**Product:** vertical knee-type milling machine, hand-controlled, with power feeds

**Who needs it and why**
- Toolrooms, repair shops and small job shops, for single pieces and short runs.
- One operator cuts flats, slots and angled faces in steel, iron and light metals.

**Volume:** 300 a year

**Work and movement**
- Work surface at least 280 x 1100 mm, carrying 200 kg.
- Travel at least 700 mm along, 220 mm across and 350 mm vertically.
- Spindle nose to table: from 50 mm or less to 400 mm or more.
- Spindle tilts sideways at least 40° each way, and moves at least 60 mm along its own axis by hand.

**Cutting**
- Speeds from 40 rpm or slower to 1400 rpm or faster; neighbouring speeds no more than 1.5 times apart.
- At least 6 kW at the tool from 100 rpm up; 900 N m at 40 rpm.
- Power feed in all three directions; along and across, from 30 mm/min or slower to 1100 mm/min or faster. Rapid at least 2.5 m/min.
- Feed force 12 kN along, 10 kN across, 4 kN upward.
- Climb milling along the table.

**Must fit**
- Tools with 7:24 taper, size 50, to ISO 297; M24 pull thread.
- Clamping gear for 18 mm T-slots, ISO 299.
- Supply 400 V, three-phase, 50 Hz, 25 A.

**Site**
- Floor space 3.2 x 2.6 m and height 2.5 m, at every position of the slides and head.
- Mass at most 4 t.
- Workshop with chips; flood coolant, collected and reused.

**Operator**
- Raising the loaded table by hand takes at most 150 N.
- Power feed must not spin any handwheel.
- Emergency stop within reach; spindle runs only with its chip guard closed.
- Wear in slides and spindle bearings can be taken up.

The designer's answer:

**What the cut asks of the drive**

Two figures set the spindle drive: 6 kW from 100 rpm up, and 900 N m at 40 rpm. A 7.5 kW, 1450 rpm motor gives 7500 / 152 = 49 N m. An inverter driving the spindle directly would need a motor of 6000 / 10.5 = 570 N m at 100 rpm and 900 N m at 40 rpm, eighteen times as much. So I use gears.

The speed range is 35 to 1. Nine speeds would lie 35^(1/8) = 1.56 apart, which misses 1.5. Twelve would do, at 1.38; one more gear pair makes it 18 and the steps finer, so I take three gear groups of 3 x 3 x 2. After a 30/54 input pair come 29/55, 34/50 and 24/60, then 27/37, 38/26 and 18/46, then 18/72 and 60/30. That gives 31.5 to 1601 rpm. Whole tooth numbers make the steps uneven, from 1.10 to 1.32.

I rate the spindle at 1070 N m. The last gear pair has 37 teeth each, module 4, 36 mm wide. It sees 1070 / 0.074 = 14.5 kN, so the tooth root carries 14 500 / (36 x 4 x 0.38), about 265 MPa. That calls for case-hardened 20MnCr5. The spindle's thinnest driven section is a 44 mm neck with a 27 mm bore, at 75 MPa in torsion.

**Tilting the spindle without tilting the gearbox**

A gearbox on the head would keep the drive short. But the gears fill a room 490 mm long. Stood upright on a head that already reaches 280 mm above a swivel axis at 1715 mm, it would end at 2485 mm, and the 425 mm motor on top would pass the height limit. I put the gearbox in the hollow column and bring the drive out along the swivel axis. A 26/26 mitre pair of module 6 turns it parallel to the spindle, and the head can swing round that axis with the gears in mesh.

Four M16 T-bolts on a 410 mm circle clamp the head. A 12 kN side force 450 mm below the axis (quill down, short tool) gives 5.4 kN m; the drive's torque about the same axis makes it 6.5. At 60 kN a bolt and friction of 0.15, the joint holds 4 x 60 x 0.15 x 0.205 = 7.4 kN m. A pinion on a ring gear swings the head, and a pin finds upright.

The spindle runs in a 180 mm quill, on a double-row roller bearing at the nose and a pair of angular contact bearings above. Its splines slide in a geared sleeve that has its own bearings, so gear forces stay off the spindle bearings. All 102 mm of the sleeve's splines remain engaged through the 70 mm stroke.

**One feed motor for three directions**

Of three feed motors, two would need a 37 to 1 range of feeds, though only one slide normally feeds at a time. I use one 2.2 kW motor and one gearbox on the knee, serving a splined bar with a dog clutch for each axis. Feeds run from 24 to 1276 mm/min. An electromagnetic clutch bypasses the change gears for rapid, at 3063 mm/min.

All three screws are Tr40x6. Their lead angle is 3°, below the friction angle of nearly 6°, so the knee stays up without a brake. The price is an efficiency near 0.33. At 12 kN the table screw needs 12 000 x 0.006 / (2π x 0.33) = 35 N m, which is 28 N m at the gearbox output. A ball clutch there should slip at about 50 N m. The 70 mm bronze nut carries 12 000 / 4070 = 3 MPa.

For climb milling, a second nut on the table screw turns until it bears on the opposite flanks.

The knee, saddle, table and work weigh about 1.4 t. Bevel gears of 18/36 lift them 3 mm for each turn of the crank: 13 700 x 0.003 / (2π x 0.33) = 20 N m, or 80 N on a 250 mm crank. With friction in ways and gears I estimate 110 N. With equal bevels, the force would double.

The table's two handwheels run loose on their shafts. Each must be pushed in against a spring before it takes hold.

**Slides, coolant and chips**

The knee grips flat ways 344 mm wide, the saddle flat ways 400 mm wide, and the table runs in a 60° dovetail. Each has a taper gib of 1 in 100 that can be driven in by 15 mm, which takes up 0.15 mm of play. Ground rings set the spindle's bearing play.

The base is a ribbed tank. Coolant runs from the table's end pockets through a gallery to one outlet in the middle, which stays over the saddle's gutter through the whole travel, then down a hose to the base. Wipers sweep the column's and knee's ways, and sliding leaves cover the knee's trough. At each end of its travel the table bares 160 mm of the saddle's ways; its ends still need wipers, and the saddle's ends chamfers that lead them back on.

**Making 300 a year**

The large bodies are sand-cast iron, with GJL-300 for column, knee, saddle and table. The quantity repays patterns and cores, and a 4 t limit leaves room for iron. Sand casting asks for 1.2° draft and, on most machined faces, 2.5 to 6 mm of stock. The column's side walls are 18 mm.

Most spur gears are turned, broached or bored, hobbed and hardened; the bevel gears' teeth are milled. Shafts are mostly 42CrMo4, turned, splined and ground. Feed screws are C45 in CuSn12 bronze nuts. The guard is 1.5 mm sheet with a 6 mm polycarbonate window. Motors, rolling bearings, magnetic clutches, coolant pump and switchgear are bought.

**Order of assembly**

The column goes on the base. Most gears come down through the lid opening, and shafts enter from the front. The fourth shaft has a pinion cut on it and enters from the rear. Next come the knee with its lifting screw and pedestal, the bench-built feed box, the saddle and the table. The head is built on the bench and bolted to the neck. Guard, covers, switchgear and doors follow. Dowel holes are reamed through both pieces once the shafts line up.

**Check against the brief**

- Work surface: met, 320 x 1250 mm. The 200 kg load isn't shown yet, though I allow 250 kg: the table's sag with it 525 mm past the saddle has to be worked out.
- Travels: met, 800, 250 and 420 mm.
- Nose to table: met, 37 to 457 mm; the drive keys stand 12.5 mm below the nose.
- Tilt and spindle stroke: met, 45° each way and 70 mm.
- Speeds: met, 31.5 to 1601 rpm, with a largest step of 1.32.
- Power: about 6.6 kW after six gear meshes at 98%; to be tested.
- Torque: met by calculation, 1070 N m.
- Feeds and rapid: met along and across. The knee moves at about a third of these rates. Whether its 0.97 m/min rapid is enough must be asked of the buyer; if the 2.5 m/min holds there too, its 35/55 pair must be geared up.
- Feed forces: to be tested on the machine; the sum above covers 12 kN along. In the same way, 10 kN across takes 24 N m at the gearbox output, and 4 kN upward with the 1.4 t takes 13 N m.
- Climb milling: provided for; to be tested.
- Tool taper, pull thread and T-slots: met, 69.85 mm at 7:24, M24 drawbar and 18 mm slots.
- Supply: met when running, at about 21 A. The main motor starts directly on the line, so whether a 25 A fuse holds at the start is to be tested. Before that, the starting current must be set against the fuse's curve; if the fuse would blow, the motor needs a soft starter.
- Floor space: met. Table, screw end and handle sweep 1987 + 800 = 2787 mm; depth is about 2.3 m.
- Height: met, 2.26 m with the head tilted and the guard up.
- Mass: met. I planned for 3.1 t; adding up the pieces comes nearer 3.4 t.
- Coolant reuse: partly missed. What drains into the slots and end pockets returns to the tank; what spills over the table's long edges can fall outside the base. Gutters along both edges must lead it back to the tank, clear of dogs, levers and the knee's slide through the whole travel.
- Hand lifting: estimated at 110 N; to be tested.
- Handwheels: met for the table's two wheels. The cross and knee shafts end in dogs for a loose crank, which must still be made to let go under power. It needs a spring that pushes it out of the dogs as soon as the hand lets go, and must come with every machine, as must a shorter one for the cross shaft: the lifting lever passes that shaft at about 160 mm, where a 250 mm arm would strike it.
- Stops: met, with one on the saddle and one on the left door.
- Guard: partly met. A switch blocks the spindle while the guard is up, but it already reads closed in the last 70 mm of the way down. The guard needs sides that reach past the cutter, and lower panes in front and sides, in short leaves that each slide up over table and work, so that its arms always go right down; only there may the switch read closed. The leaves must also leave room for a hand at the quill's wheel and clear the table at 45° of tilt, when the guard's low corner, 292 mm out and 190 mm down, hangs about 340 mm under the nose; both are still to be checked on the drawing.
- Wear take-up: met for the gibs and, by grinding rings, for the spindle. The knee's and saddle's keepers have no adjustment; play there means grinding the keepers.

Weak spots remain; those of the spindle drive, the guard and the cranks I can't accept. At 31.5 rpm the motor's rated torque becomes about 2 kN m at the spindle, twice its rating; a stall can exceed that, and no slipping clutch limits it. One must go between the change gears and the spindle, set above 1070 N m and below what gears and head can bear. At the top of its travel, 125 mm of the knee's 705 mm slide runs off the way. Its top wipers leave the way too and can catch on the end coming down, so the column's ways must be made about 135 mm longer, which covers the wipers as well. The guard has short sides, and over low work it must stay up to 70 mm higher, where its switch still reads closed. With the table right forward and the nose less than about 120 mm above it, the guard cannot close, and the spindle stays locked. Taking up spindle play means removing and grinding rings. The ways need oiling by hand every day. The loose hand cranks are not among these pieces.

**Guard, cranks, slipping clutch and gutters still to be drawn**

The model that follows has none of these four changes yet. All four hold up its release: the first three because someone could be hurt, the gutters because the brief wants the coolant back. The table's wipers and the column's longer ways are still to be drawn too.

design.py (build123d, millimetres) builds the pieces and their assembly, and ends with product, the parts list, where each made piece names the folder of its shop programs. Its other words: bodies: what moves as one, the first standing still; joins: how the copies of a body hold; joints: a tree, each at 0 in the pose drawn; stops: copies that meet at the end of a range; loops: pins that close a linkage; couples: gears, screws, belts and cables; followers: pushed along until they touch; springs: their two ends; cables: drawn only; order: each copy with the way it comes from, and how far; show: about six seconds of the product at work; stands: false if it is held, hung or bolted down; mounted: what a wall, door or bench holds; along: threaded on before the wire is fixed; pushed: stays until it is moved on; carries: the load of its use; yearly: how many are made in a year; spec: the ratings, loads, sizes and flows of such a product; turn: leaves its place by turning; drives: what moves each axis; tools: tool points with their payload; tolerances: datums, sizes and fits that matter, by piece. Part 1 of 12:

FILE: design.py
"""Vertical knee-type milling machine: table 320 x 1250, spindle taper 50, 7.5 kW."""
import math
from functools import cache
from math import acos, asin, atan2, ceil, cos, degrees, dist, pi, radians, sin, sqrt, tan

from build123d import *


# ================================================================ features and places that many pieces share
CUT, KEEP = Mode.SUBTRACT, Mode.INTERSECT
UP = (Align.CENTER, Align.CENTER, Align.MIN)
WAYS = {"+x": (1, 0, 0), "-x": (-1, 0, 0), "+y": (0, 1, 0), "-y": (0, -1, 0), "+z": (0, 0, 1), "-z": (0, 0, -1)}
SIDES = ((1, "+x"), (-1, "-x"))
NEXT = {"x": "+y", "y": "+z", "z": "+x"}


def place(x, y, z, way="+z", spin=0):
    """Where a round piece lies: its own z points along way, its own x along the next axis (x: y, y: z, z: x), turned by spin."""
    return Plane((x, y, z), x_dir=WAYS[NEXT[way[1]]], z_dir=WAYS[way]).location * Rot(0, 0, spin)


def spot(frame, x=0, y=0, z=0):
    """A point of a module or piece in the machine's coordinates."""
    return [round(v, 3) for v in (frame * Pos(x, y, z)).position]


def point(axis, at, along):
    """The point at `along` on a line parallel to axis; at: the two other coordinates, in the order x, y, z."""
    k = "xyz".index(axis)
    return (*at[:k], along, *at[k:])


def polar(r, angle, centre=(0, 0)):
    return (centre[0] + r * cos(radians(angle)), centre[1] + r * sin(radians(angle)))


def circle(d, n, start=0, centre=(0, 0)):
    return [polar(d / 2, start + 360 * k / n, centre) for k in range(n)]


def grid(us, vs):
    return [(u, v) for u in us for v in vs]


def both(half):
    """A symmetric outline from its right half."""
    return [*half, *((-p[0], *p[1:]) for p in reversed(half))]


def outline(corners):
    """A face through corners (u, v) or (u, v, radius)."""
    face = Face(Wire.make_polygon([c[:2] for c in corners]))
    for u, v, r in (c for c in corners if len(c) == 3 and c[2]):
        face = face.fillet_2d(r, [min(face.vertices(), key=lambda corner: dist((corner.X, corner.Y), (u, v)))])
    return face if face.normal_at().Z > 0 else -face


def box_corners(u0, u1, v0, v1, r=0):
    return [(u0, v0, r), (u1, v0, r), (u1, v1, r), (u0, v1, r)]


def prism(axis, corners, start, end, mode=Mode.ADD):
    """Extrudes an outline (or a sketch) along an axis; it is drawn in the two other coordinates, in the order x, y, z."""
    face = outline(corners) if isinstance(corners, list) else corners
    plane = {"x": Plane.YZ, "y": Plane.XZ, "z": Plane.XY}[axis]
    extrude(face.moved(Pos(point(axis, (0, 0), start)) * plane.location), amount=end - start, dir=WAYS["+" + axis], mode=mode)


def drawn(axis, corners, start, parting, end, mode=Mode.ADD):
    """A cast wall: the outline lies in the parting, and narrows by the draft toward both ends."""
    face = (outline(corners) if isinstance(corners, list) else corners).face()
    face = face if face.normal_at().Z > 0 else -face
    plane = {"x": Plane.YZ, "y": Plane.XZ, "z": Plane.XY}[axis]
    up, down = (parting - start, end - parting) if axis == "y" else (end - parting, parting - start)
    with BuildPart(mode=Mode.PRIVATE) as wall:
        if down:
            add(Solid.extrude_taper(face, (0, 0, down), DRAFT).mirror(Plane.XY))
        if up:
            add(Solid.extrude_taper(face, (0, 0, up), DRAFT))
    add(wall.part.moved(Pos(point(axis, (0, 0), parting)) * plane.location), mode=mode)


def cast_bosses(axis, spots, d, foot, top):
    """Round bosses with draft; d holds at the top."""
    with Locations(places(axis, spots, foot, "+-"[top < foot] + axis)):
        Cone(d / 2 + abs(top - foot) * tan(radians(DRAFT)), d / 2, abs(top - foot), align=UP)


def block(x0, x1, y0, y1, z0, z1, mode=Mode.ADD):
    with Locations(((x0 + x1) / 2, (y0 + y1) / 2, (z0 + z1) / 2)):
        Box(abs(x1 - x0), abs(y1 - y0), abs(z1 - z0), mode=mode)


def bosses(axis, spots, d, start, end, mode=Mode.ADD):
    """Cylinders along an axis, one at each spot."""
    with Locations([place(*point(axis, at, min(start, end)), "+" + axis) for at in spots]):
        Cylinder(d / 2, abs(end - start), align=UP, mode=mode)


def holes(axis, spots, d, start, end):
    bosses(axis, spots, d, start, end, CUT)


def lathe(profile, mode=Mode.ADD):
    """Revolves a profile of (diameter, z) or (diameter, z, radius) about z."""
    revolve(outline([(p[0] / 2, *p[1:]) for p in profile]).moved(Plane.XZ.location), Axis.Z, mode=mode)


def stepped(steps, bore=0, start=0, edge=0.5):
    """Turns steps of (diameter, z at which it ends) from z = start, with both ends chamfered."""
    profile, z = [], start
    for d, end in steps:
        profile += [(d, z), (d, end)]
        z = end
    first, last = steps[0][0], steps[-1][0]
    lathe([(bore, start), (first - 2 * edge, start), (first, start + edge), *profile[1:-1], (last, z - edge), (last - 2 * edge, z), (bore, z)])


def spline_section(size, turn=0):
    """The bore of a hub with straight-sided splines: size is (count, minor, major, width)."""
    count, minor, major, width = size
    with BuildSketch(mode=Mode.PRIVATE) as sketch:
        with PolarLocations(0, count // 2, turn, 180):
            Rectangle(major + 2, width)
        Circle(major / 2, mode=KEEP)
        Circle(minor / 2)
    return sketch.sketch


def spline_root(size):
    """A shaft's flute: how far its flat floor lies from the axis, and half its width."""
    count, minor, _, width = size
    return polar((minor - 2 * SPLINE_PLAY) / 2, 180 / count - degrees(asin((width - SPLINE_PLAY) / (minor - 2 * SPLINE_PLAY))))


def crest(size):
    """A splined shaft's outside; hubs centre on the flanks."""
    return size[2] - CREST_PLAY


def flute_corners(size):
    floor, half = spline_root(size)
    mouth = polar(size[2] / 4, 180 / size[0], (floor, half))
    return [(floor, -half), (mouth[0], -mouth[1]), mouth, (floor, half)]


def mill_splines(size, start, end):
    with BuildSketch(mode=Mode.PRIVATE) as flutes:
        with PolarLocations(0, size[0], 180 / size[0]):
            Polygon(*flute_corners(size), align=None)
    prism("z", flutes.sketch, start, end, CUT)


def spline_necks(starts):
    """Where the cutters of 21 x 25 splines run out."""
    for z in starts:
        lathe(box_corners(SPLINE_NECK[0], SPLINE_25[2] + 2, z, z + SPLINE_NECK[1]), CUT)


def arc_slots(r, start, end, width, count=1):
    """A sketch of curved slots about the origin."""
    with BuildSketch(mode=Mode.PRIVATE) as slots:
        with PolarLocations(0, count):
            SlotArc(Edge.make_three_point_arc(*(polar(r, angle) for angle in (start, (start + end) / 2, end))), width)
    return slots.sketch


def groove_corners(start, end):
    """The outline of an oil groove between two points."""
    half = OIL_GROOVE[0] / 2
    return box_corners(start[0] - half, end[0] + half, start[1] - half, end[1] + half, 2)


def centre_holes(start=None, end=None):
    """60 degree centres for turning and grinding."""
    with Locations([place(0, 0, z, way) for z, way in ((start, "+z"), (end, "-z")) if z is not None]):
        Cone(CENTRE_D / 2, 0, CENTRE_D * cos(radians(30)), align=UP, mode=CUT)


def broach(bore, start, end, turn=0, key=None):
    """A hub's bore: a diameter, a spline size, or (diameter, "key") with a DIN 6885 keyway; key: the smaller shaft whose key a thin hub takes."""
    if not isinstance(bore, tuple):
        return holes("z", [(0, 0)], bore, start, end)
    if len(bore) == 4:
        return prism("z", spline_section(bore, turn=turn), start, end, CUT)
    width, height, sunk = key_size(key or bore[0])
    with BuildSketch(mode=Mode.PRIVATE) as keyed:
        Circle(bore[0] / 2)
        Rectangle(bore[0] / 2 + height - sunk + 0.3, width, turn, align=(Align.MIN, Align.CENTER))
    prism("z", keyed.sketch, start, end, CUT)


def key_size(d):
    """DIN 6885: width, height and depth in the shaft."""
    return next(size for most, size in KEYS if d <= most)


def keyseat(d, middle, length, seat=None):
    """The seat for the key of a shaft d; seat: the diameter, where a thin hub takes that smaller key."""
    width, _, sunk = key_size(d)
    d = seat or d
    with BuildSketch(mode=Mode.PRIVATE) as slot:
        with Locations((0, middle)):
            SlotOverall(length, width, rotation=90)
    prism("x", slot.sketch, d / 2 - sunk, d, CUT)


def half_tooth(module, teeth, r):
    """Half the angle that an involute tooth of 20 degrees takes at radius r, in degrees."""
    base = module * teeth / 2 * cos(radians(20))
    involute = lambda a: tan(a) - a
    return degrees((pi / 2 - BACKLASH) / teeth + involute(radians(20)) - involute(acos(min(1, base / r))))


def tooth_edges(module, teeth, mid):
    """One involute tooth with the hob's root fillets, and the floor of the gap after it."""
    pitch, gap = module * teeth / 2, 180 / teeth
    root, tip = pitch - 1.25 * module, pitch + module
    land = gap - degrees(0.1 * module / root)
    rise, fall = ([polar(r, mid + side * half_tooth(module, teeth, r)) for r in (root + (0.38 + 3 / teeth) * module, pitch, tip)] for side in (-1, 1))
    return [Edge.make_tangent_arc(polar(root, mid - land), polar(1, mid - land + 90), rise[0]), Edge.make_three_point_arc(*rise),
            Edge.make_three_point_arc(rise[2], polar(tip, mid), fall[2]), Edge.make_three_point_arc(*fall[::-1]),
            Edge.make_tangent_arc(polar(root, mid + land), polar(1, mid + land - 90), fall[0]),
            Edge.make_three_point_arc(*(polar(root, mid + angle) for angle in (land, gap, 2 * gap - land)))]


def gear_section(module, teeth, phase=0):
    """One of the teeth points to the angle phase."""
    with BuildSketch(mode=Mode.PRIVATE) as sketch:
        add(Face(Wire([edge for k in range(teeth) for edge in tooth_edges(module, teeth, phase + 360 * k / teeth)])))
    return sketch.sketch


def toothed_rim(module, teeth, width, phase=0, shifts=False):
    """Teeth from z = 0 to width; those that slide into mesh are chamfered at both ends."""
    if not shifts:
        return prism("z", gear_section(module, teeth, phase), 0, width)
    over, under, lead = module * (teeth + 2.5), module * (teeth - 0.5), 0.6 * module
    edges = tooth_edges(module, teeth, 180)
    with BuildPart(mode=Mode.PRIVATE) as tooth:
        prism("z", Face(Wire([*edges, Edge.make_line(edges[-1] @ 1, (0, 0)), Edge.make_line((0, 0), edges[0] @ 0)])), 0, width)
        lathe([(0, -lead), (2 * under - over, -lead), (over, lead), (over, width - lead), (2 * under - over, width + lead), (0, width + lead)], KEEP)
    skin = tooth.faces().filter_by(lambda face: face.geom_type != GeomType.PLANE or abs(face.normal_at().Z) > 0.5)
    add(Solid(Shell([at * face for at in PolarLocations(0, teeth, phase - 180).local_locations for face in skin])))


def meshed(teeth, mate_teeth, toward=0, mate_phase=0):
    """The phase at which a wheel meshes with its mate; toward: the angle at which it lies, seen from the mate."""
    return (toward + 180 + (180 + (toward - mate_phase) * mate_teeth) / teeth) % (360 / teeth)


def dogs(outer, inner, start, end, turn=0):
    """Clutch dogs on an end face."""
    with BuildSketch(mode=Mode.PRIVATE) as sketch:
        with PolarLocations(0, DOGS, turn):
            Polygon((0, 0), polar(outer, -DOG_ANGLE / 2), polar(outer, DOG_ANGLE / 2), align=None)
        Circle(outer / 2, mode=KEEP)
        Circle(inner / 2, mode=CUT)
    prism("z", sketch.sketch, start, end)


def spur_gear(module, teeth, width, bore, phase=0, hub=None, shifts=False):
    """A spur gear from z = 0 to width; hub: (diameter, from, to)."""
    d, start, end = hub or (0, 0, width)
    with BuildPart() as gear:
        toothed_rim(module, teeth, width, phase, shifts)
        if hub:
            stepped([(d, end)], start=start)
        broach(bore, min(start, 0), max(end, width))
    return gear.part


def driven(pair, toward=0):
    """The phase of a pair's second wheel, when the first has none."""
    return meshed(pair[1], pair[0], toward)


def toe_face(size, mate=None):
    """From a bevel gear's apex to its small end's face; mate: the other gear's teeth, unless the two are equal."""
    module, teeth, face = size[:3]
    mate = mate or teeth
    cone = atan2(teeth, mate)
    return ceil((module * mate / 2 - face * cos(cone)) * (1 + 4.4 * sin(cone) / mate))


def mitre_teeth(module, teeth, face, hub_d, back, phase=0, mate=None):
    """One of two bevel gears at a right angle: the cones' apex is the origin, the hub ends at z = back."""
    r, height = module * teeth / 2, module * (mate or teeth) / 2
    s, c = sin(atan2(r, height)), cos(atan2(r, height))
    toe = 1 - face * s / r
    heel = lambda h, k=1: (2 * k * (r + h * c), k * (height - h * s))  # h above the pitch cone, on the back cone
    tip, under = module, -2.2 * module
    front = toe_face((module, teeth, face), mate)
    lathe([(0, front), (heel((height - front / toe) / s, toe)[0], front), heel(tip, toe), heel(tip), heel(under), (hub_d, heel(under)[1]), (hub_d, back), (0, back)])
    flank = []
    for h in (-1.25 * module, 0, 1.3 * module):
        angle = radians(180 * c / teeth - half_tooth(module, teeth / c, r / c + h))
        rise = (r / c + h) * cos(angle) - r / c
        flank.append(Vector(r + rise * c, (r / c + h) * sin(angle) + BACKLASH * module / 2, height - rise * s))
    sections = []
    for k in (toe - 0.04, 1.04):
        right, left = [p * k for p in flank], [Vector(p.X, -p.Y, p.Z) * k for p in flank]
        sections.append(Wire([Edge.make_three_point_arc(*right), Edge.make_line(right[2], left[2]), Edge.make_three_point_arc(*left[::-1]), Edge.make_line(left[0], right[0])]))
    with PolarLocations(0, teeth, phase + 180 / teeth):
        add(Solid.make_loft(sections, ruled=True), mode=CUT)


def mitre_gear(size, bore, phase=0, mate=None):
    """size: module, teeth, face width, hub diameter, apex to the hub's end."""
    with BuildPart() as gear:
        mitre_teeth(*size, phase, mate)
        broach(bore, 0, size[4])
    return gear.part


def ticks(d, z, count, cutter, every=10):
    """Divisions round a dial's rim, from z upward; round grooves that an end mill sinks from the face"""
    for mill, marks in ((cutter, [k for k in range(count) if k % every]), (1.5 * cutter, range(0, count, every))):
        if marks:
            holes("z", [polar((d + mill) / 2 - TICK_DEPTH, 360 * k / count) for k in marks], mill, z, z + 4.8 * mill)


@cache
def sleeve(outer, bore, length):
    with BuildPart() as piece:
        stepped([(outer, length)], bore, edge=0.3)
    return piece.part


def beside(centre, distance, angle):
    """A shaft's place (x, z) from its neighbour's; the angle counts from +z toward +x."""
    return (centre[0] + distance * sin(radians(angle)), centre[1] + distance * cos(radians(angle)))


def bearing_of(to, centre):
    return degrees(atan2(to[0] - centre[0], to[1] - centre[1]))


def between(first, a, second, b, side):
    """The place of a shaft that lies a from the first and b from the second."""
    c = dist(first, second)
    return beside(first, a, bearing_of(second, first) + side * degrees(acos((a * a + c * c - b * b) / (2 * a * c))))


def centres(module, pair):
    return module * sum(pair) / 2


def on_y(at, y, way="+y", spin=0):
    return place(at[0], y, at[1], way, spin)


def places(axis, spots, along, way, spin=0):
    return [place(*point(axis, at, along), way, spin) for at in spots]


def tapped(axis, spots, d, face, into, depth=None):
    """Blind threads from a face; into is 1 or -1 along the axis."""
    holes(axis, spots, d, face, face + into * (depth or 2.5 * d))


def hexagon(flats, start, end, mode=Mode.ADD):
    prism("z", circle(flats / cos(radians(30)), 6), start, end, mode)


def clip_grooves(d, starts):
    for z in starts:
        groove, thick, _ = CIRCLIPS[d]
        lathe(box_corners(groove, d + 2, z - 0.05, z + thick + 0.05), CUT)


def clips_beside(d, gears):
    """Where the circlips start that hold gears (start, width) on a shaft."""
    return [y for start, width in gears for y in (start - CIRCLIPS[d][1], start + width)]


def splined_shaft(steps, start, spline, span, clips=()):
    with BuildPart() as shaft:
        stepped(steps, start=start, edge=1)
        centre_holes(start, steps[-1][1])
        clip_grooves(spline[2], clips)
        mill_splines(spline, *span)
    return shaft.part


def cluster_hub(spline, seat, length, head, key=None):
    """The sliding hub of a cluster: a keyed seat for the gears from z = 0, a circlip after it, and the fork's groove before it."""
    collar, groove, land, width = head
    end = length + 4
    with BuildPart() as hub:
        stepped([(collar, -land - width), (groove, -land), (collar, 0), (seat - SLIP, end)], start=-2 * land - width)
        clip_grooves(seat, [length])
        keyseat(CLUSTER_KEY[seat], length / 2, key or length - 4, seat)
        broach(spline, -2 * land - width, end)
    return hub.part


def cluster_gear(module, teeth, width, pitch, seat, phase=0):
    with BuildPart() as gear:
        toothed_rim(module, teeth, width, phase, True)
        bosses("z", [(0, 0)], seat + 8, width / 2, pitch)
        broach((seat, "key"), -1, pitch, key=CLUSTER_KEY[seat])
    return gear.part


def cluster_pinion(module, teeth):
    """A speed cluster's smallest gear, cut on the sliding sleeve; the other two and the fork's collar sit on the sleeve, before z = 0."""
    clip = -2 * GEAR_PITCH - COLLAR_LENGTH - CIRCLIPS[CLUSTER_SEAT][1]
    with BuildPart() as pinion:
        toothed_rim(module, teeth, GEAR_WIDTH, shifts=True)
        stepped([(CLUSTER_SEAT - SLIP, GEAR_WIDTH / 2)], start=clip - 3.25)
        clip_grooves(CLUSTER_SEAT, [clip])
        keyseat(CLUSTER_KEY[CLUSTER_SEAT], -GEAR_PITCH, 2 * GEAR_PITCH - 4, CLUSTER_SEAT)
        broach(SPLINE_34, clip - 4, GEAR_WIDTH)
    return pinion.part


def run_out(start, after):
    """The rounded neck in which the cutters of a 46 x 52 spline run out; after: the diameter beyond it."""
    d, length, r = RUN_OUT
    lathe([(after + 2, start), (d, start, r), (d, start + length, r), (after + 2, start + length)], CUT)


def fork_casting(head, boss, drop):
    """Parted through the boss and the blade, at x = 0."""
    collar, groove, _, width = head
    reach, pad = -FORK_X, width / 2 + SMALL_STOCK
    with BuildPart() as fork:
        drawn("x", [(y, z, 3) for z, y in both([(FORK_WEB / 2, 0), (FORK_WEB / 2, reach - collar / 2 - 12), (pad, reach - collar / 2 - 4), (pad, reach + 6)])], -collar / 2, 0, collar / 2)
        prism("z", both([(FORK_ROD / 2 + 4, 0), (collar / 2 - 1, reach - groove / 2), (collar / 2 - 1, reach + 8)]), -pad, pad, KEEP)
        low, high = boss[0] - SMALL_STOCK, boss[1] + SMALL_STOCK
        lathe([(0, low - 1), (FORK_ROD + 16, low), (FORK_ROD + 16, high), (0, high + 1)])
        drawn("x", box_corners(FORK_FACE - SMALL_STOCK - drop / 70, drop / 50 - 6, FORK_LUG - 16 - drop / 50, FORK_LUG + 16 + drop / 200, 0), -drop - 19, 0, 15)
    return fork.part


def shift_fork(head, boss, drop):
    """Slides on a rod along z; its jaws lie in a cluster's groove toward +y, and the lever's pin runs in a slot, drop below the rod."""
    collar, groove, _, width = head
    half, reach, jaw = width / 2 - 0.1, -FORK_X, groove / 2 + 0.3
    with BuildPart() as fork:
        add(fork_casting(head, boss, drop))
        block(-300, 100, -50, 200, *boss, KEEP)
        for side in (-1, 1):
            block(-collar, collar, reach - collar, reach + 10, side * half, side * width, CUT)
        block(-drop - 20, 20, FORK_FACE - 10, FORK_FACE, *boss, CUT)
        prism("y", box_corners(-drop - 30, 26 - drop, FORK_LUG - FORK_SLOT / 2, FORK_LUG + FORK_SLOT / 2, 5), FORK_FACE, FORK_FLOOR, CUT)
        holes("z", [(0, reach)], 2 * jaw, -half, half)
        block(-jaw, jaw, reach, reach + 10, -half, half, CUT)
        holes("z", [(0, 0)], FORK_ROD, *boss)
    return fork.part


def fork_rod(rear, stops):
    """Its spigot enters a lug in the column's front wall, and its head is pressed into the rear wall."""
    with BuildPart() as rod:
        stepped([(ROD_SPIGOT - SLIP, ROD_FRONT + 3), (FORK_ROD - RUN, rear - 20), (FORK_ROD + PRESS, rear)], start=ROD_FRONT - 12)
        holes("x", [(0, z) for z in stops], 6, -FORK_ROD, FORK_ROD)
    return rod.part


def wheel_casting(d, spoke=None, turn=0):
    """A dished wheel with stock on both ends of its hub; spoke: width of its three spokes, None for a full web with three ribs behind it."""
    rim, low, high = d - WHEEL_RIM, -SMALL_STOCK, WHEEL_SEAT + SMALL_STOCK
    with BuildPart() as wheel:
        lathe([(0, low), (WHEEL_HUB, low), (WHEEL_HUB, 8, 4), (rim, WHEEL_DISH - 5), (rim, WHEEL_DISH + 4), (WHEEL_HUB, 19, 4), (WHEEL_HUB, high), (0, high)])
        if spoke:
            with BuildSketch(mode=Mode.PRIVATE) as windows:
                Circle(rim / 2 - 17)
                Circle(max(WHEEL_HUB / 2 + 8, spoke - 5), mode=CUT)
                with PolarLocations(rim / 4, 3, turn):
                    Rectangle(rim / 2, spoke, mode=CUT)
                fillet(windows.vertices(), 9)
            prism("z", windows.sketch, 0, WHEEL_DISH + 10, CUT)
        else:
            with BuildPart(mode=Mode.PRIVATE) as rib:
                prism("y", [(18, 7), (60, 7, 40), (rim / 2, WHEEL_DISH - 8), (rim / 2, WHEEL_DISH), (18, 12)], -WHEEL_RIB / 2, WHEEL_RIB / 2)
            with PolarLocations(0, 3, WHEEL_RIB_TURN):
                add(rib.part)
        with Locations((0, 0, WHEEL_DISH)):
            Torus(rim / 2, WHEEL_RIM / 2, rotation=(0, 0, 60))
        bosses("z", [(rim / 2 - 4, 0)], 20, WHEEL_DISH - 6, WHEEL_DISH + 14)
    return wheel.part


def handwheel(d, bore, *spokes):
    """Its hub starts at z = 0."""
    x, _, top = handle_place(d).position
    with BuildPart() as wheel:
        add(wheel_casting(d, *spokes))
        split(bisect_by=Plane.XY)
        holes("z", [(0, 0)], WHEEL_HUB + 2, WHEEL_SEAT, top)
        tapped("z", [(x, 0)], 10, top, -1, 16)
        broach(bore, 0, WHEEL_SEAT)
    return wheel.part


def free_wheel_end(seat):
    """The steps of a shaft under a free handwheel: the spring's shoulder, the journal, against whose end the washer is clamped, and the thread."""
    return [(22 - RUN, seat - WHEEL_COLLAR), (18 - RUN, seat + WHEEL_SEAT), (9.4, seat + WHEEL_SEAT + 2.5), (12, seat + WHEEL_SEAT + WHEEL_THREAD)]


def handle_place(d):
    return Pos((d - WHEEL_RIM) / 2 - 4, 0, WHEEL_DISH + 14)


def dial(d, length, bore, divisions, nose=None):
    """A graduated collar with a set screw; nose: (diameter, where it ends)."""
    with BuildPart() as collar:
        stepped([(d, length * 0.6), (d - 6, length), *([nose] if nose else [])], bore, edge=1)
        ticks(d, 0, divisions, 1)
        holes("x", [(0, length * 0.8)], 6, -d, 0)
    return collar.part


def bent_rod(d, corners, radius, bore=0):
    """Rod or tube through corners (x, y, z)."""
    with BuildPart() as rod:
        with BuildLine() as path:
            FilletPolyline(*corners, radius=radius)
        with BuildSketch(Plane(corners[0], z_dir=Vector(corners[1]) - Vector(corners[0]))):
            Circle(d / 2)
            if bore:
                Circle(bore / 2, mode=CUT)
        sweep(path=path.line)
    return rod.part


def plate(corners, thick, spots=(), d=0):
    with BuildPart() as piece:
        prism("z", corners, 0, thick)
        if spots:
            holes("z", spots, d, 0, thick)
    return piece.part


def gasket(corners, window, spots, d, squeezed=True):
    thick = GASKET_SHEET if squeezed else GASKET
    with BuildPart() as sheet:
        with Locations((0, 0, (GASKET - thick) / 2)):
            add(plate(corners, thick, spots, d))
        prism("z", window, -GASKET, 2 * GASKET, CUT)
    return sheet.part


# ================================================================ standard parts and bought units
@cache
def cap_screw(d, length):
    head, socket = CAP_HEADS[d]
    with BuildPart() as screw:
        stepped([(d, 0), (head, d)], start=-length)
        hexagon(socket, 0.45 * d, d, CUT)
    return screw.part


@cache
def button_screw(d, length):
    with BuildPart() as screw:
        lathe([(0, -length), (d, -length), (d, 0), (1.9 * d, 0), (1.9 * d, 0.15 * d), (d, 0.55 * d), (0, 0.55 * d)])
        hexagon(0.6 * d, 0.2 * d, d, CUT)
    return screw.part


@cache
def hex_bolt(d, length):
    flats, head, _ = HEXAGONS[d]
    with BuildPart() as bolt:
        stepped([(d, 1)], start=-length)
        hexagon(flats, 0, head)
    return bolt.part


@cache
def hex_nut(d, height=None):
    flats, _, full = HEXAGONS[d]
    with BuildPart() as nut:
        hexagon(flats, 0, height or full)
        holes("z", [(0, 0)], d, 0, height or full)
    return nut.part


@cache
def set_screw(d, length):
    with BuildPart() as screw:
        stepped([(d, 0)], start=-length)
        hexagon(d / 2, -d / 2, 0, CUT)
    return screw.part


@cache
def dowel(d, length):
    return sleeve(d, 0, length)


@cache
def spring_pin(d, length):
    """ISO 8752, as it sits in its hole."""
    with BuildPart() as pin:
        stepped([(d, length)], 0.6 * d, edge=0.1 * d)
        block(0, d, -d / 20, d / 20, 0, length, CUT)
    return pin.part


@cache
def circlip(d):
    groove, thick, outer = CIRCLIPS[d]
    with BuildPart() as clip:
        lathe(box_corners(groove, outer, 0, thick))
        block(-2, 2, 0, outer, 0, thick, CUT)
    return clip.part


@cache
def parallel_key(d, length, seat=None):
    """As it lies in a shaft along z, on its +x side."""
    width, height, sunk = key_size(d)
    with BuildPart() as key:
        with BuildSketch(Plane.YZ):
            SlotOverall(length, width, rotation=90)
        extrude(amount=height)
    return Pos((seat or d) / 2 - sunk, 0, 0) * key.part


@cache
def outer_ring(number):
    bore, outer, width = BEARINGS[number]
    return sleeve(outer, bore + 0.32 * (outer - bore) + 0.06, width)


@cache
def inner_ring(number):
    bore, outer, width = BEARINGS[number]
    return sleeve(bore + 0.32 * (outer - bore), bore, width)


def taper_race(number, z):
    """The diameter of a cup's raceway, z from its back."""
    bore, outer, _, cup = TAPER_BEARINGS[number]
    return outer - 0.12 * (outer - bore) - 2 * (cup - z) * tan(radians(15))


@cache
def taper_cup(number):
    """Its back is z = 0."""
    _, outer, _, cup = TAPER_BEARINGS[number]
    with BuildPart() as ring:
        lathe([(taper_race(number, 0), 0), (outer, 0, 1), (outer, cup), (taper_race(number, cup), cup)])
    return ring.part


@cache
def taper_cone(number):
    """With its rollers and cage as one ring; it lies as in the cup."""
    bore, outer, width, cup = TAPER_BEARINGS[number]
    small, large = (bore + part * (outer - bore) for part in (0.25, 0.5))
    with BuildPart() as ring:
        lathe([(bore, 0), (small, 0), (small, 3), (taper_race(number, 1.5) - 0.06, 1.5), (taper_race(number, cup) - 0.06, cup), (large, cup + 2), (large, width), (bore, width, 1)])
    return ring.part


@cache
def t_bolt():
    d, length, square, height = T_BOLT
    with BuildPart() as bolt:
        stepped([(d, 1)], start=-length, edge=1)
        prism("z", box_corners(-square / 2, square / 2, -square / 2, square / 2, 1.6), 0, height)
    return bolt.part


@cache
def grease_nipple():
    """DIN 71412 A, M6."""
    with BuildPart() as fitting:
        lathe([(0, -5.5), (6, -5.5), (6, 3), (4.5, 5), (4.5, 6.5), (6.5, 8), (4.5, 10.5), (0, 10.5)])
        hexagon(7, 0, 3)
        holes("z", [(0, 0)], 2, -5.5, 9)
    return fitting.part


def thrust_nut():
    """Turned by a pin spanner and locked by three screws, all from its face."""
    with BuildPart() as nut:
        stepped([(105, 18)], 80)
        holes("z", circle(93, 4, 45), 6, 10, 18)
        for at in circle(93, 3):
            prism("z", circle(4.6, 6, 0, at), 14, 18, CUT)
    return nut.part


@cache
def lock_nut(thread, outer, width):
    with BuildPart() as nut:
        stepped([(outer, width)], thread)
        with Locations((0, 0, width / 2)), PolarLocations(outer / 2, 4):
            Box(outer / 14, outer / 10, width, mode=CUT)
    return nut.part


@cache
def ball_knob(d, thread):
    """DIN 319; the thread's floor is the ball's centre."""
    with BuildPart() as knob:
        Sphere(d / 2)
        block(-d, d, -d, d, -d, -0.43 * d, CUT)
        holes("z", [(0, 0)], thread, -d, 0)
    return knob.part


@cache
def way_wiper(length, spots):
    """A rubber lip on a steel strip: it is screwed to z = 0 and wipes the face y = 0."""
    with BuildPart() as wiper:
        prism("x", [(0.5, 0), (18, 0), (18, 4), (5, 4), (0, 7), (0, 5)], -length / 2, length / 2)
        holes("z", grid(spots, (WIPER_SCREW,)), 5.5, 0, 7)
    return wiper.part


@cache
def panel_device(head, height):
    """A one-piece button for a 22 mm hole: the panel's face is z = 0."""
    with BuildPart() as button:
        lathe([(0, -44), (20, -44), (20, -18), (22, -18), (22, 0), (29.5, 0), (29.5, height * 0.5), (head, height * 0.55), (head, height, height * 0.25), (0, height)])
    return button.part


def selector_switch():
    with BuildPart() as switch:
        add(panel_device(26, 14))
        prism("z", box_corners(-13, 13, -3.5, 3.5, 3), 10, 26)
    return switch.part


@cache
def elbow(thread, body, reach, drop):
    """A conduit or hose elbow that screws into a face at z = 0; its outlet points to +x."""
    with BuildPart() as fitting:
        lathe([(0, -12), (thread, -12), (thread, 0), (1.5 * body, 0), (1.5 * body, 8), (body, 10), (body, reach + body / 2, body / 3), (0, reach + body / 2)])
        bosses("x", [(0, reach)], 0.8 * body, 0, drop)
        bosses("x", [(0, reach)], 0.95 * body, drop - 0.4 * body, drop)
        holes("z", [(0, 0)], 0.6 * thread, -12, reach)
        holes("x", [(0, reach)], 0.55 * thread, 0, drop)
    return fitting.part


def make_hose_clip():
    """Worm-drive clip, drawn with the wall of the return hose that it squeezes onto the hose tail."""
    with BuildPart() as band:
        bosses("z", [(0, 0)], RETURN_HOSE + 1.6, -6, 6)
        bosses("y", [(RETURN_HOSE / 2 + 4, 0)], 9, -10, 10)
        bosses("y", [(RETURN_HOSE / 2 + 4, 0)], 7, 10, 16)
        holes("z", [(0, 0)], HOSE_TAIL, -6, 6)
    return band.part


@cache
def nipple(thread, body, length, shank=12):
    """A straight conduit or hose fitting that screws into a face at z = 0."""
    with BuildPart() as fitting:
        stepped([(thread, 0), (body, length)], start=-shank)
        hexagon(body + 4, 0, 10)
        holes("z", [(0, 0)], 0.65 * thread, -shank, length)
    return fitting.part


@cache
def screw_plug(thread, head):
    with BuildPart() as plug:
        stepped([(thread, 0), (head, 6)], start=-12, edge=1)
        hexagon(thread / 2, 1, 6, CUT)
    return plug.part


@cache
def bore_circlip(d):
    groove, thick = BORE_CIRCLIPS[d]
    with BuildPart() as clip:
        lathe(box_corners(0.86 * d, groove, 0, thick))
        block(-3, 3, 0, d, 0, thick, CUT)
    return clip.part


@cache
def o_ring(bore, cord):
    with BuildPart() as ring:
        Torus((bore + cord) / 2, cord / 2)
    return ring.part


@cache
def steel_ball(d):
    with BuildPart() as ball:
        Sphere(d / 2)
    return ball.part


@cache
def coil_spring(outer, wire, length):
    with BuildPart() as spring:
        lathe(box_corners(outer - 2 * wire, outer, 0, length))
    return spring.part


@cache
def cup_plug(d, height):
    """A pressed cup; its floor is z = 0."""
    with BuildPart() as cup:
        lathe([(0, 0), (d, 0, 2), (d, height), (d - 3, height), (d - 3, 1.5), (0, 1.5)])
    return cup.part


@cache
def tube_fitting(thread, angled):
    """Takes the 6 mm oil tube; it screws into a face at z = 0, and an angled one's outlet points to +x."""
    with BuildPart() as fitting:
        stepped([(thread, 0), (12, TUBE_RISE + 6)], start=-FITTING_THREAD[thread])
        hexagon(ceil(thread) + 3, 0, 5)
        if angled:
            bosses("x", [(0, TUBE_RISE)], 10, 0, TUBE_REACH)
            holes("x", [(0, TUBE_RISE)], 6, 0, TUBE_REACH)
        else:
            holes("z", [(0, 0)], 6, 5, TUBE_RISE + 6)
        holes("z", [(0, 0)], 3.5, -thread, TUBE_RISE)
    return fitting.part


@cache
def suction_strainer():
    with BuildPart() as strainer:
        lathe([(0, -6), (G18, -6), (G18, 0), (13, 0), (13, 4), (12, 4), (9, 18), (0, 18)])
        holes("z", [(0, 0)], 6, -6, 15)
        holes("y", [(0, 7), (0, 12)], 3, -7, 7)
    return strainer.part


@cache
def ring_terminal():
    with BuildPart() as terminal:
        bosses("z", [(0, 0)], 12, 0, 1)
        block(0, 12, -2.5, 2.5, 0, 1)
        bosses("x", [(0, 3.5)], 6.5, 10, TERMINAL_REACH)
        holes("x", [(0, 3.5)], 4, 12, TERMINAL_REACH)
        holes("z", [(0, 0)], 6.4, 0, 1)
    return terminal.part


def grommet(hole, bore, panel):
    with BuildPart() as ring:
        stepped([(hole + 6, 0), (hole, panel), (hole + 6, panel + 3)], bore, start=-3, edge=1)
    return ring.part


def motor_housing(size):
    """IEC B5 motor: the flange's face is z = 0, the terminal box faces +y."""
    flange, thick, bolts, spigot, shaft, _, body, length, box = size
    front, back = -0.19 * body - thick, -length + 0.4 * body
    with BuildPart() as housing:
        with BuildSketch(Plane.XY.offset(front)):
            Circle(body * 0.44)
            with PolarLocations(body * 0.45, 36):
                Rectangle(body * 0.1, body * 0.018)
        extrude(amount=back - front)
        stepped([(body * 0.96, front), (spigot - 10, -thick), (flange, 0), (spigot, 4)], start=front - 0.12 * body)
        block(-0.24 * body, 0.24 * body, 0.4 * body, box, front - 0.53 * body, front - 0.05 * body)
        holes("z", circle(bolts, 4, 45), 14.5, -thick, 0)
        holes("z", [(0, 0)], shaft + 0.2, -length, 4)
    return housing.part


def motor_cowl(size):
    body, length = size[6:8]
    with BuildPart() as cowl:
        lathe([(0, -length), (body, -length, 0.12 * body), (body, 0.4 * body - length), (0.94 * body, 0.4 * body - length), (0.94 * body, 3 - length, 0.1 * body), (0, 3 - length)])
        with BuildSketch(Plane.XY.offset(-length)):
            for k in (0.33, 0.26, 0.19, 0.12):
                Circle(body * (k + 0.018))
                Circle(body * (k - 0.018), mode=CUT)
            with PolarLocations(0, 3):
                Rectangle(body, body * 0.04, mode=CUT)
        extrude(amount=4, mode=CUT)
    return cowl.part


def motor_shaft(size):
    d, out, body, length = size[4:8]
    width, height, sunk = key_size(d)
    with BuildPart() as shaft:
        stepped([(d + SEAT, out)], start=0.1 * body - length, edge=1.5)
        block(0, d / 2 + height - sunk, -width / 2, width / 2, 5, out - 5)
        with Locations((0, 0, 0.2 * body - length)), PolarLocations(body * 0.2, 7):
            Box(body * 0.32, 3, body * 0.16)
    return shaft.part


EXTERNAL_CIRCLIP_T = 1.2  # ring thickness
EXTERNAL_CIRCLIP_LUG = 4  # height of the lugs, across the ring
EXTERNAL_CIRCLIP_B = 2.6  # ring's width opposite the gap
EXTERNAL_CIRCLIP_HOLE = 2  # plier holes
EXTERNAL_CIRCLIP_WIDE = 4  # width of a lug, along the ring
EXTERNAL_CIRCLIP_GROOVE = 19  # groove diameter
EXTERNAL_CIRCLIP_GAP = 3.6  # gap between the lugs, fitted


def make_external_circlip_ring():
    inner = EXTERNAL_CIRCLIP_GROOVE / 2  # it sits on the groove's floor
    across = EXTERNAL_CIRCLIP_GAP / 2 + EXTERNAL_CIRCLIP_WIDE / 2  # from the middle to a plier hole
    with BuildPart() as ring:
        with BuildSketch() as flat:
            with Locations((0, 0.2 * EXTERNAL_CIRCLIP_B)):
                Circle(inner + 0.8 * EXTERNAL_CIRCLIP_B)  # off centre: the ring thins towards its lugs
            with Locations((-across, -0.6 * inner), (across, -0.6 * inner)):
                Rectangle(EXTERNAL_CIRCLIP_WIDE, inner + EXTERNAL_CIRCLIP_LUG, align=(Align.CENTER, Align.MAX))
            Circle(inner + EXTERNAL_CIRCLIP_LUG, mode=Mode.INTERSECT)
            Circle(inner, mode=Mode.SUBTRACT)
            Rectangle(EXTERNAL_CIRCLIP_GAP, inner + 2 * EXTERNAL_CIRCLIP_LUG, align=(Align.CENTER, Align.MAX), mode=Mode.SUBTRACT)
            fillet(flat.vertices(), 0.15 * EXTERNAL_CIRCLIP_B)
            down = math.sqrt((inner + EXTERNAL_CIRCLIP_LUG - EXTERNAL_CIRCLIP_HOLE) ** 2 - across**2)
            with Locations((-across, -down), (across, -down)):
                Circle(EXTERNAL_CIRCLIP_HOLE / 2, mode=Mode.SUBTRACT)  # for the pliers
        extrude(amount=EXTERNAL_CIRCLIP_T)
    return ring.part


BALL_PLUNGER_D = 8  # thread, M
BALL_PLUNGER_L = 16  # body length, without the nose
BALL_PLUNGER_NOSE = 4.5  # ball diameter
BALL_PLUNGER_S = 1.5  # stroke; the nose stands out as far
BALL_PLUNGER_SLOT = 1.2  # screwdriver slot's width; 0 with a hexagon socket
BALL_PLUNGER_HEX = 0  # hexagon socket across flats; 0 with a slot
BALL_PLUNGER_DEEP = 1.5  # depth of the slot or socket


def make_ball_plunger_body():
    r = BALL_PLUNGER_NOSE / 2
    lip = 0.12 * r
    mouth = math.sqrt(r * r - max(0, r - BALL_PLUNGER_S - lip) ** 2) + 0.02
    with BuildPart() as body:
        with Locations((0, 0, -BALL_PLUNGER_L / 2)):
            Cylinder(BALL_PLUNGER_D / 2, BALL_PLUNGER_L)
        chamfer(body.edges().filter_by(GeomType.CIRCLE), 0.08 * BALL_PLUNGER_D)
        with Locations((0, 0, -lip / 2)):
            Cylinder(mouth, lip, mode=Mode.SUBTRACT)  # rolled in, keeps the ball
        with Locations((0, 0, -lip - 0.3 * BALL_PLUNGER_L)):
            Cylinder(r + 0.05, 0.6 * BALL_PLUNGER_L, mode=Mode.SUBTRACT)  # room for the spring
        if BALL_PLUNGER_SLOT:
            with Locations((0, 0, BALL_PLUNGER_DEEP / 2 - BALL_PLUNGER_L)):
                Box(2 * BALL_PLUNGER_D, BALL_PLUNGER_SLOT, BALL_PLUNGER_DEEP, mode=Mode.SUBTRACT)
        else:
            with BuildSketch(Plane.XY.offset(-BALL_PLUNGER_L)):
                RegularPolygon(BALL_PLUNGER_HEX / 2, 6, major_radius=False)
            extrude(amount=BALL_PLUNGER_DEEP, mode=Mode.SUBTRACT)
    return body.part


def make_ball_plunger_ball():
    with BuildPart() as ball:
        with Locations((0, 0, BALL_PLUNGER_S - BALL_PLUNGER_NOSE / 2)):
            Sphere(BALL_PLUNGER_NOSE / 2)
    return ball.part


LIMIT_W = 31  # width
LIMIT_DEEP = 30  # depth
LIMIT_BELOW = 55  # body below the holes
LIMIT_ABOVE = 12  # body and head above the holes
LIMIT_HX = 20  # holes apart
LIMIT_HOLE = 4.3  # screw hole
LIMIT_AXIS = 12.5  # plunger's axis from the back
LIMIT_FREE = 31  # plunger's end from the holes, free
LIMIT_TRAVEL = 6  # whole travel
LIMIT_PIN = 8  # plunger diameter
LIMIT_ROLL = 11  # roller diameter; 0: none
LIMIT_GLAND = 20  # cable entry thread, x 1.5


def make_limit_body():
    with BuildPart() as body:
        with Locations((0, -LIMIT_BELOW, 0)):
            Box(LIMIT_W, LIMIT_BELOW + LIMIT_ABOVE, LIMIT_DEEP, align=(Align.CENTER, Align.MIN, Align.MIN))
        fillet(body.edges().filter_by(Axis.Z), 2)
        with GridLocations(LIMIT_HX, 1, 2, 1):
            Cylinder(LIMIT_HOLE / 2, 3 * LIMIT_DEEP, mode=Mode.SUBTRACT)
        with Locations(Location((0, -LIMIT_BELOW, LIMIT_DEEP / 2), (90, 0, 0))):
            Cylinder(LIMIT_GLAND / 2, 18, mode=Mode.SUBTRACT)
        with Locations(Location((0, LIMIT_ABOVE, LIMIT_AXIS), (90, 0, 0))):
            Cylinder(LIMIT_PIN / 2 + 0.1, 2 * (LIMIT_TRAVEL + 9), mode=Mode.SUBTRACT)
        with Locations((0, -LIMIT_BELOW / 2 - 3, LIMIT_DEEP)):
            Box(LIMIT_W - 3, LIMIT_BELOW - 12, 1, mode=Mode.SUBTRACT)  # lid
    return body.part


def make_limit_plunger():
    end = LIMIT_FREE - LIMIT_ROLL * 0.6
    with BuildPart() as plunger:
        with Locations(Location((0, end, LIMIT_AXIS), (90, 0, 0))):
            Cylinder(LIMIT_PIN / 2, end - LIMIT_ABOVE + 8, align=(Align.CENTER, Align.CENTER, Align.MIN))
        if LIMIT_ROLL:
            with Locations((0, LIMIT_FREE - LIMIT_ROLL / 2, LIMIT_AXIS)):
                Cylinder(LIMIT_ROLL / 2, 4)
    return plunger.part


def make_ball_switch_body():
    with BuildPart() as body:
        add(make_ball_plunger_body())
        bosses("z", [(0, 0)], 6, -2 * BALL_PLUNGER_L, BALL_PLUNGER_DEEP - BALL_PLUNGER_L)  # holds the contact
    return body.part


def make_ball_oiler():
    """DIN 3410 F: it is pressed in flush with z = 0."""
    with BuildPart() as oiler:
        stepped([(OILER[0], 0)], start=-OILER[1])
        holes("z", [(0, 0)], OIL_WAY, -OILER[1], -4)
        holes("z", [(0, 0)], OIL_WAY, -1.5, 0)
        with Locations((0, 0, -2.6)):
            Sphere(2.5)
    return oiler.part


def oil_nipple():
    """Screws into a face at z = 0; the oil gun lifts its ball."""
    with BuildPart() as oiler:
        stepped([(10, 0), (20, 6)], start=-12, edge=1)
        holes("z", [(0, 0)], OIL_WAY, -12, 2)
        holes("z", [(0, 0)], OIL_WAY, 4.5, 6)
        with Locations((0, 0, 3.4)):
            Sphere(2.5)
    return oiler.part


def make_t_nut():
    """DIN 508 M8 x 10, as it lies in a slot along x under the face z = 0."""
    with BuildPart() as nut:
        prism("x", both([(4.8, 6 - DOG_SLOT[2]), (4.8, -DOG_SLOT[2]), (7.5, -DOG_SLOT[2]), (7.5, -6 - DOG_SLOT[2])]), -7.5, 7.5)
        holes("z", [(0, 0)], 8, -DOG_SLOT[3], 0)
    return nut.part


THRUST_BORE = 30  # bore of the shaft washer
THRUST_OD = 52  # outside diameter of the housing washer
THRUST_H = 16  # height
THRUST_HB = 32  # bore of the housing washer, clear of the shaft
THRUST_R = 0.6  # smallest corner radius of the washers
THRUST_BALL = 8.731  # ball diameter
THRUST_N = 13  # balls


def thrust_helper(bore, outside):
    with BuildPart() as washer:
        Cylinder(outside / 2, (THRUST_H - 0.55 * THRUST_BALL) / 2, align=(Align.CENTER, Align.CENTER, Align.MIN))
        Cylinder(bore / 2, THRUST_H, mode=Mode.SUBTRACT)
        fillet(washer.edges().filter_by(GeomType.CIRCLE).group_by(Axis.Z)[0], THRUST_R)
        with Locations((0, 0, THRUST_H / 2 + 0.02 * THRUST_BALL - 0.02)):
            Torus((THRUST_BORE + THRUST_OD) / 4, 0.52 * THRUST_BALL, mode=Mode.SUBTRACT)  # the groove that the balls run in
    return washer.part


def make_thrust_housing_washer():
    return thrust_helper(THRUST_HB, THRUST_OD)


def make_thrust_balls():
    with BuildPart() as balls:
        Cylinder((THRUST_BORE + THRUST_OD) / 4 + 0.58 * THRUST_BALL, 0.35 * THRUST_BALL)  # the cage
        Cylinder((THRUST_BORE + THRUST_OD) / 4 - 0.58 * THRUST_BALL, THRUST_H, mode=Mode.SUBTRACT)
        with PolarLocations((THRUST_BORE + THRUST_OD) / 4, THRUST_N):
            Sphere(THRUST_BALL / 2)
    return Pos(0, 0, THRUST_H / 2) * balls.part


def make_thrust_shaft_washer():
    return Location((0, 0, THRUST_H), (180, 0, 0)) * thrust_helper(THRUST_BORE, THRUST_OD - 0.2)


ANGULAR_BORE = 80  # bore
ANGULAR_OD = 125  # outside diameter
ANGULAR_B = 22  # width
ANGULAR_R = 1.1  # corner radius, smallest
ANGULAR_BALL = 13.05  # ball diameter
ANGULAR_N = 20  # balls


def make_angular_outer_ring():
    mean = (ANGULAR_BORE + ANGULAR_OD) / 4
    with BuildPart() as ring:
        with BuildSketch(Plane.XZ):  # a high shoulder at the back, relieved at the front
            Polygon((mean + 0.2 * ANGULAR_BALL, 0), (ANGULAR_OD / 2, 0), (ANGULAR_OD / 2, ANGULAR_B), (mean + 0.47 * ANGULAR_BALL, ANGULAR_B), (mean + 0.47 * ANGULAR_BALL, ANGULAR_B / 2), (mean + 0.2 * ANGULAR_BALL, ANGULAR_B / 2), align=None)
            with Locations((mean, ANGULAR_B / 2)):
                Circle(0.52 * ANGULAR_BALL, mode=Mode.SUBTRACT)
        revolve(axis=Axis.Z)
        chamfer(ring.edges().filter_by(GeomType.CIRCLE).group_by(SortBy.RADIUS)[-1], ANGULAR_R)
    return ring.part


@cache
def make_angular_inner_ring():
    mean = (ANGULAR_BORE + ANGULAR_OD) / 4
    with BuildPart() as ring:
        with BuildSketch(Plane.XZ):
            Polygon((ANGULAR_BORE / 2, 0), (mean - 0.3 * ANGULAR_BALL, 0), (mean - 0.3 * ANGULAR_BALL, ANGULAR_B), (ANGULAR_BORE / 2, ANGULAR_B), align=None)
            with Locations((mean, ANGULAR_B / 2)):  # the cage
                Rectangle(0.24 * ANGULAR_BALL, 0.86 * ANGULAR_B)
        revolve(axis=Axis.Z)
        chamfer(ring.edges().filter_by(GeomType.CIRCLE).group_by(SortBy.RADIUS)[0], ANGULAR_R)
        with Locations((0, 0, ANGULAR_B / 2)):
            with PolarLocations(mean, ANGULAR_N):
                Sphere(ANGULAR_BALL / 2)
    return ring.part


ROLLER_BORE = 100  # bore
ROLLER_OD = 150  # outside diameter
ROLLER_B = 37  # width
ROLLER_R = 1.5  # corner radius, smallest
ROLLER_ROWS = 2  # rows of rollers
ROLLER_ROLLER = 10.0  # roller diameter
ROLLER_N = 32  # rollers a row


def make_roller_outer_ring():
    with BuildPart() as ring:
        Cylinder(ROLLER_OD / 2, ROLLER_B, align=(Align.CENTER, Align.CENTER, Align.MIN))
        chamfer(ring.edges(), ROLLER_R)
        Cylinder((ROLLER_BORE + ROLLER_OD) / 4 + ROLLER_ROLLER / 2 + 0.05, 3 * ROLLER_B, mode=Mode.SUBTRACT)
    return ring.part


def make_roller_inner_ring():
    mean, long = (ROLLER_BORE + ROLLER_OD) / 2, 0.66 * ROLLER_B / ROLLER_ROWS
    with BuildPart() as ring:
        lathe([(ROLLER_BORE + ROLLER_B / ROLLER_TAPER, 0, 1), (mean - 0.6 * ROLLER_ROLLER, 0), (mean - 0.6 * ROLLER_ROLLER, ROLLER_B), (ROLLER_BORE, ROLLER_B, 1)])
        lathe(box_corners(mean - 0.24 * ROLLER_ROLLER, mean + 0.24 * ROLLER_ROLLER, 0.05 * ROLLER_B, 0.95 * ROLLER_B))  # the cage
        with Locations([(0, 0, ROLLER_B * (k + 0.5) / ROLLER_ROWS) for k in range(ROLLER_ROWS)]), PolarLocations(mean / 2, ROLLER_N):
            Cylinder(ROLLER_ROLLER / 2, long)
    return ring.part


COOLANT_CUT = 100  # hole in the lid
COOLANT_PCD = 115  # bolt circle, four holes at 45 degrees
COOLANT_HOLE = 7  # bolt hole
COOLANT_FD = 130  # flange diameter
COOLANT_DEEP = 120  # immersion depth
COOLANT_FOOT = 96  # impeller housing diameter
COOLANT_MOTOR = 100  # motor diameter
COOLANT_UP = 150  # height over the lid
COOLANT_PORT = 26.44  # outlet, female pipe thread
COOLANT_REACH = 70.0  # axis to the outlet's face


def make_coolant_pump():
    low, high = (Align.CENTER, Align.CENTER, Align.MIN), (Align.CENTER, Align.CENTER, Align.MAX)
    z = 10 + COOLANT_PORT / 2 + 6
    with BuildPart() as pump:
        Cylinder(COOLANT_FD / 2, 10, align=low)
        Cylinder(COOLANT_CUT * 0.36, 2 * z, align=low)
        with Locations((0, 0, 2 * z)):
            Cylinder(COOLANT_MOTOR / 2, COOLANT_UP - 2 * z, align=low)
        fillet(pump.edges().group_by(Axis.Z)[-1], 8)
        with Locations((0, -COOLANT_MOTOR / 2 - 14, z + COOLANT_UP / 2)):
            Box(64, 44, 64)  # terminal box
        with Locations(Location((0, 0, z), (0, 90, 0))):
            Cylinder(COOLANT_PORT / 2 + 5, COOLANT_REACH, align=low)
        with Locations(Location((COOLANT_REACH - 7.5, 0, z), (0, 90, 0))):
            Cylinder(COOLANT_PORT / 2, 15, mode=Mode.SUBTRACT)
        Cylinder(COOLANT_CUT * 0.25, COOLANT_DEEP, align=high)  # stem
        with Locations((0, 0, -COOLANT_DEEP)):
            Cylinder(COOLANT_FOOT / 2, COOLANT_CUT * 0.4, align=low)
            Cylinder(COOLANT_FOOT * 0.2, 10, align=low, mode=Mode.SUBTRACT)  # intake
        with Locations((0, 0, 5)):
            with PolarLocations(COOLANT_PCD / 2, 4, 45):
                Cylinder(COOLANT_HOLE / 2, 10, mode=Mode.SUBTRACT)
    return pump.part


# ================================================================ sizes
# ---------------------------------------------------------------- fits and standard sizes
RUN, SLIP, WAY_PLAY, SPLINE_PLAY, CREST_PLAY = 0.05, 0.02, 0.04, 0.05, 0.3
PRESS, TIGHT = 0.03, 0.06  # interference on small and on large seats, H7/s6
CAST_OFFSET = 2  # from a raw cast wall to the face of the bearings in it, which machined steps and circlips locate
DRAFT, SMALL_STOCK, STOCK, HEAVY_STOCK = 1.2, 2.5, 4, 6  # on castings: degrees, and what is machined off small, middle and large ones
SLOPE = tan(radians(DRAFT))
CENTRE_D, GASKET, GASKET_SHEET = 5, 1, 1.2  # gaskets as squeezed and as cut
TUBE_RISE, TUBE_REACH, TERMINAL_REACH = 13, 18, 22
SEAT = 0.011  # on a gear shaft's bearing seats, k5
BACKLASH = 0.05  # off each tooth, in modules
DOGS, DOG_ANGLE, DOG_HEIGHT, CLUTCH_STROKE = 5, 32, 7, 9
TICK, TICK_DEPTH = 0.4, 0.3  # width and depth of engraved divisions
DETENT_SEAT = 4.9  # across the cone that a detent's ball falls into
KEYS = [(17, (5, 5, 3)), (22, (6, 6, 3.5)), (30, (8, 7, 4)), (38, (10, 8, 5))]  # DIN 6885, by largest shaft
CIRCLIPS = {20: (19, 1.2, 25), 25: (23.9, 1.2, 31), 30: (28.6, 1.5, 37), 34: (32.3, 1.5, 41), 48: (45.5, 1.75, 56), 52: (49, 2, 60), 54: (51, 2, 62), 78: (75, 2.5, 89), 95: (92.4, 2.5, 99.2)}  # DIN 471, the largest a light snap ring: groove, thickness, outside
BORE_CIRCLIPS = {35: (37, 1.5), 47: (49.5, 1.75), 62: (65, 2)}  # DIN 472: groove, thickness
FEED_SEAT, CLUSTER_SEAT = 30, 48  # of the gears on their sliding hubs
CLUSTER_KEY = {FEED_SEAT: 17, CLUSTER_SEAT: 30}  # thin hubs take the key of a smaller shaft
CAP_HEADS = {4: (7, 3), 5: (8.5, 4), 6: (10, 5), 8: (13, 6), 10: (16, 8), 12: (18, 10), 16: (24, 14)}  # ISO 4762: head, socket
HEXAGONS = {10: (16, 6.4, 8.4), 12: (18, 7.5, 10.8), 16: (24, 10, 14.8), 20: (30, 12.5, 18)}  # flats, bolt head, nut
BEARINGS = {"6202": (15, 35, 11), "6204": (20, 47, 14), "6305": (25, 62, 17), "6208": (40, 80, 18), "6211": (55, 100, 21), "6311": (55, 120, 29)}
TAPER_BEARINGS = {"33206": (30, 62, 25, 19.5), "32014": (70, 110, 25, 19)}  # ISO 355: bore, outside, width, width of the cup
SPLINE_20, SPLINE_25, SPLINE_34 = (6, 16, 20, 4), (6, 21, 25, 5), (6, 28, 34, 7)  # ISO 14
SPLINE_52, SPLINE_78, SPLINE_95 = (6, 46, 52, 12), (6, 68, 78, 16), (6, 82, 95, 16)  # DIN 5472
RUN_OUT = (44, 12, 3.5)  # the neck at the end of a 46 x 52 spline: diameter, length, corner radius
# IEC B5 motors: flange, its thickness, bolt circle, spigot, shaft, its length, body, its length, terminal box height
MAIN_MOTOR = (300, 14, 265, 230, 38, 80, 258, 425, 188)  # IEC 132 B5
FEED_MOTOR = (250, 13, 215, 180, 28, 60, 196, 312, 150)  # IEC 100 B5
G18, G14, G12, G34, G1 = 9.73, 13.16, 20.96, 26.44, 33.25  # pipe threads
FITTING_THREAD = {6: 4, G14: 9}
WHEEL_RIM, WHEEL_HUB, WHEEL_SEAT, WHEEL_THREAD, WHEEL_DISH = 22, 44, 28, 21, 26
WHEEL_RIB, WHEEL_RIB_TURN = 14, 60

# the table's two handwheels stand still under power feed: only while one is pushed in against its spring does its slotted sleeve take the shaft's cross pin
WHEEL_SLEEVE, WHEEL_COLLAR, WHEEL_PUSH, WHEEL_SPRING = 32, 8, 7, (21.5, 1.25)
WHEEL_PIN, WHEEL_PIN_Z, WHEEL_STANDOFF = (6, 40), -13, 53  # the pin's place counts from the hub, the hub's from the dial
SCREW_D, SCREW_LEAD = 40, 6  # the three feed screws, ISO 2904 Tr40x6
SCREW_ROOT, SPLINE_NECK = 32.5, (19.8, 6)  # run-outs for the threading tool and the spline cutters
OILER, OIL_WAY, OIL_GROOVE = (10, 12), 4, (5, 1.5)  # a way's ball oiler, its passage, and its groove's width and depth
GIB_TAKE_UP = 15  # a new gib's thick end stands out so far; its two screws walk it in as the ways wear
DOWEL, CLAMP_PAD = (8, 30), (12.9, 10)  # the pins that locate housings, reamed with their mates; the pad under a clamp screw

# ---------------------------------------------------------------- base; its origin and the column's is on the floor under the ways
BASE_HALF, BASE_FRONT, BASE_REAR, BASE_TOP, BASE_WALL = 384, -509, 768, 140, 18
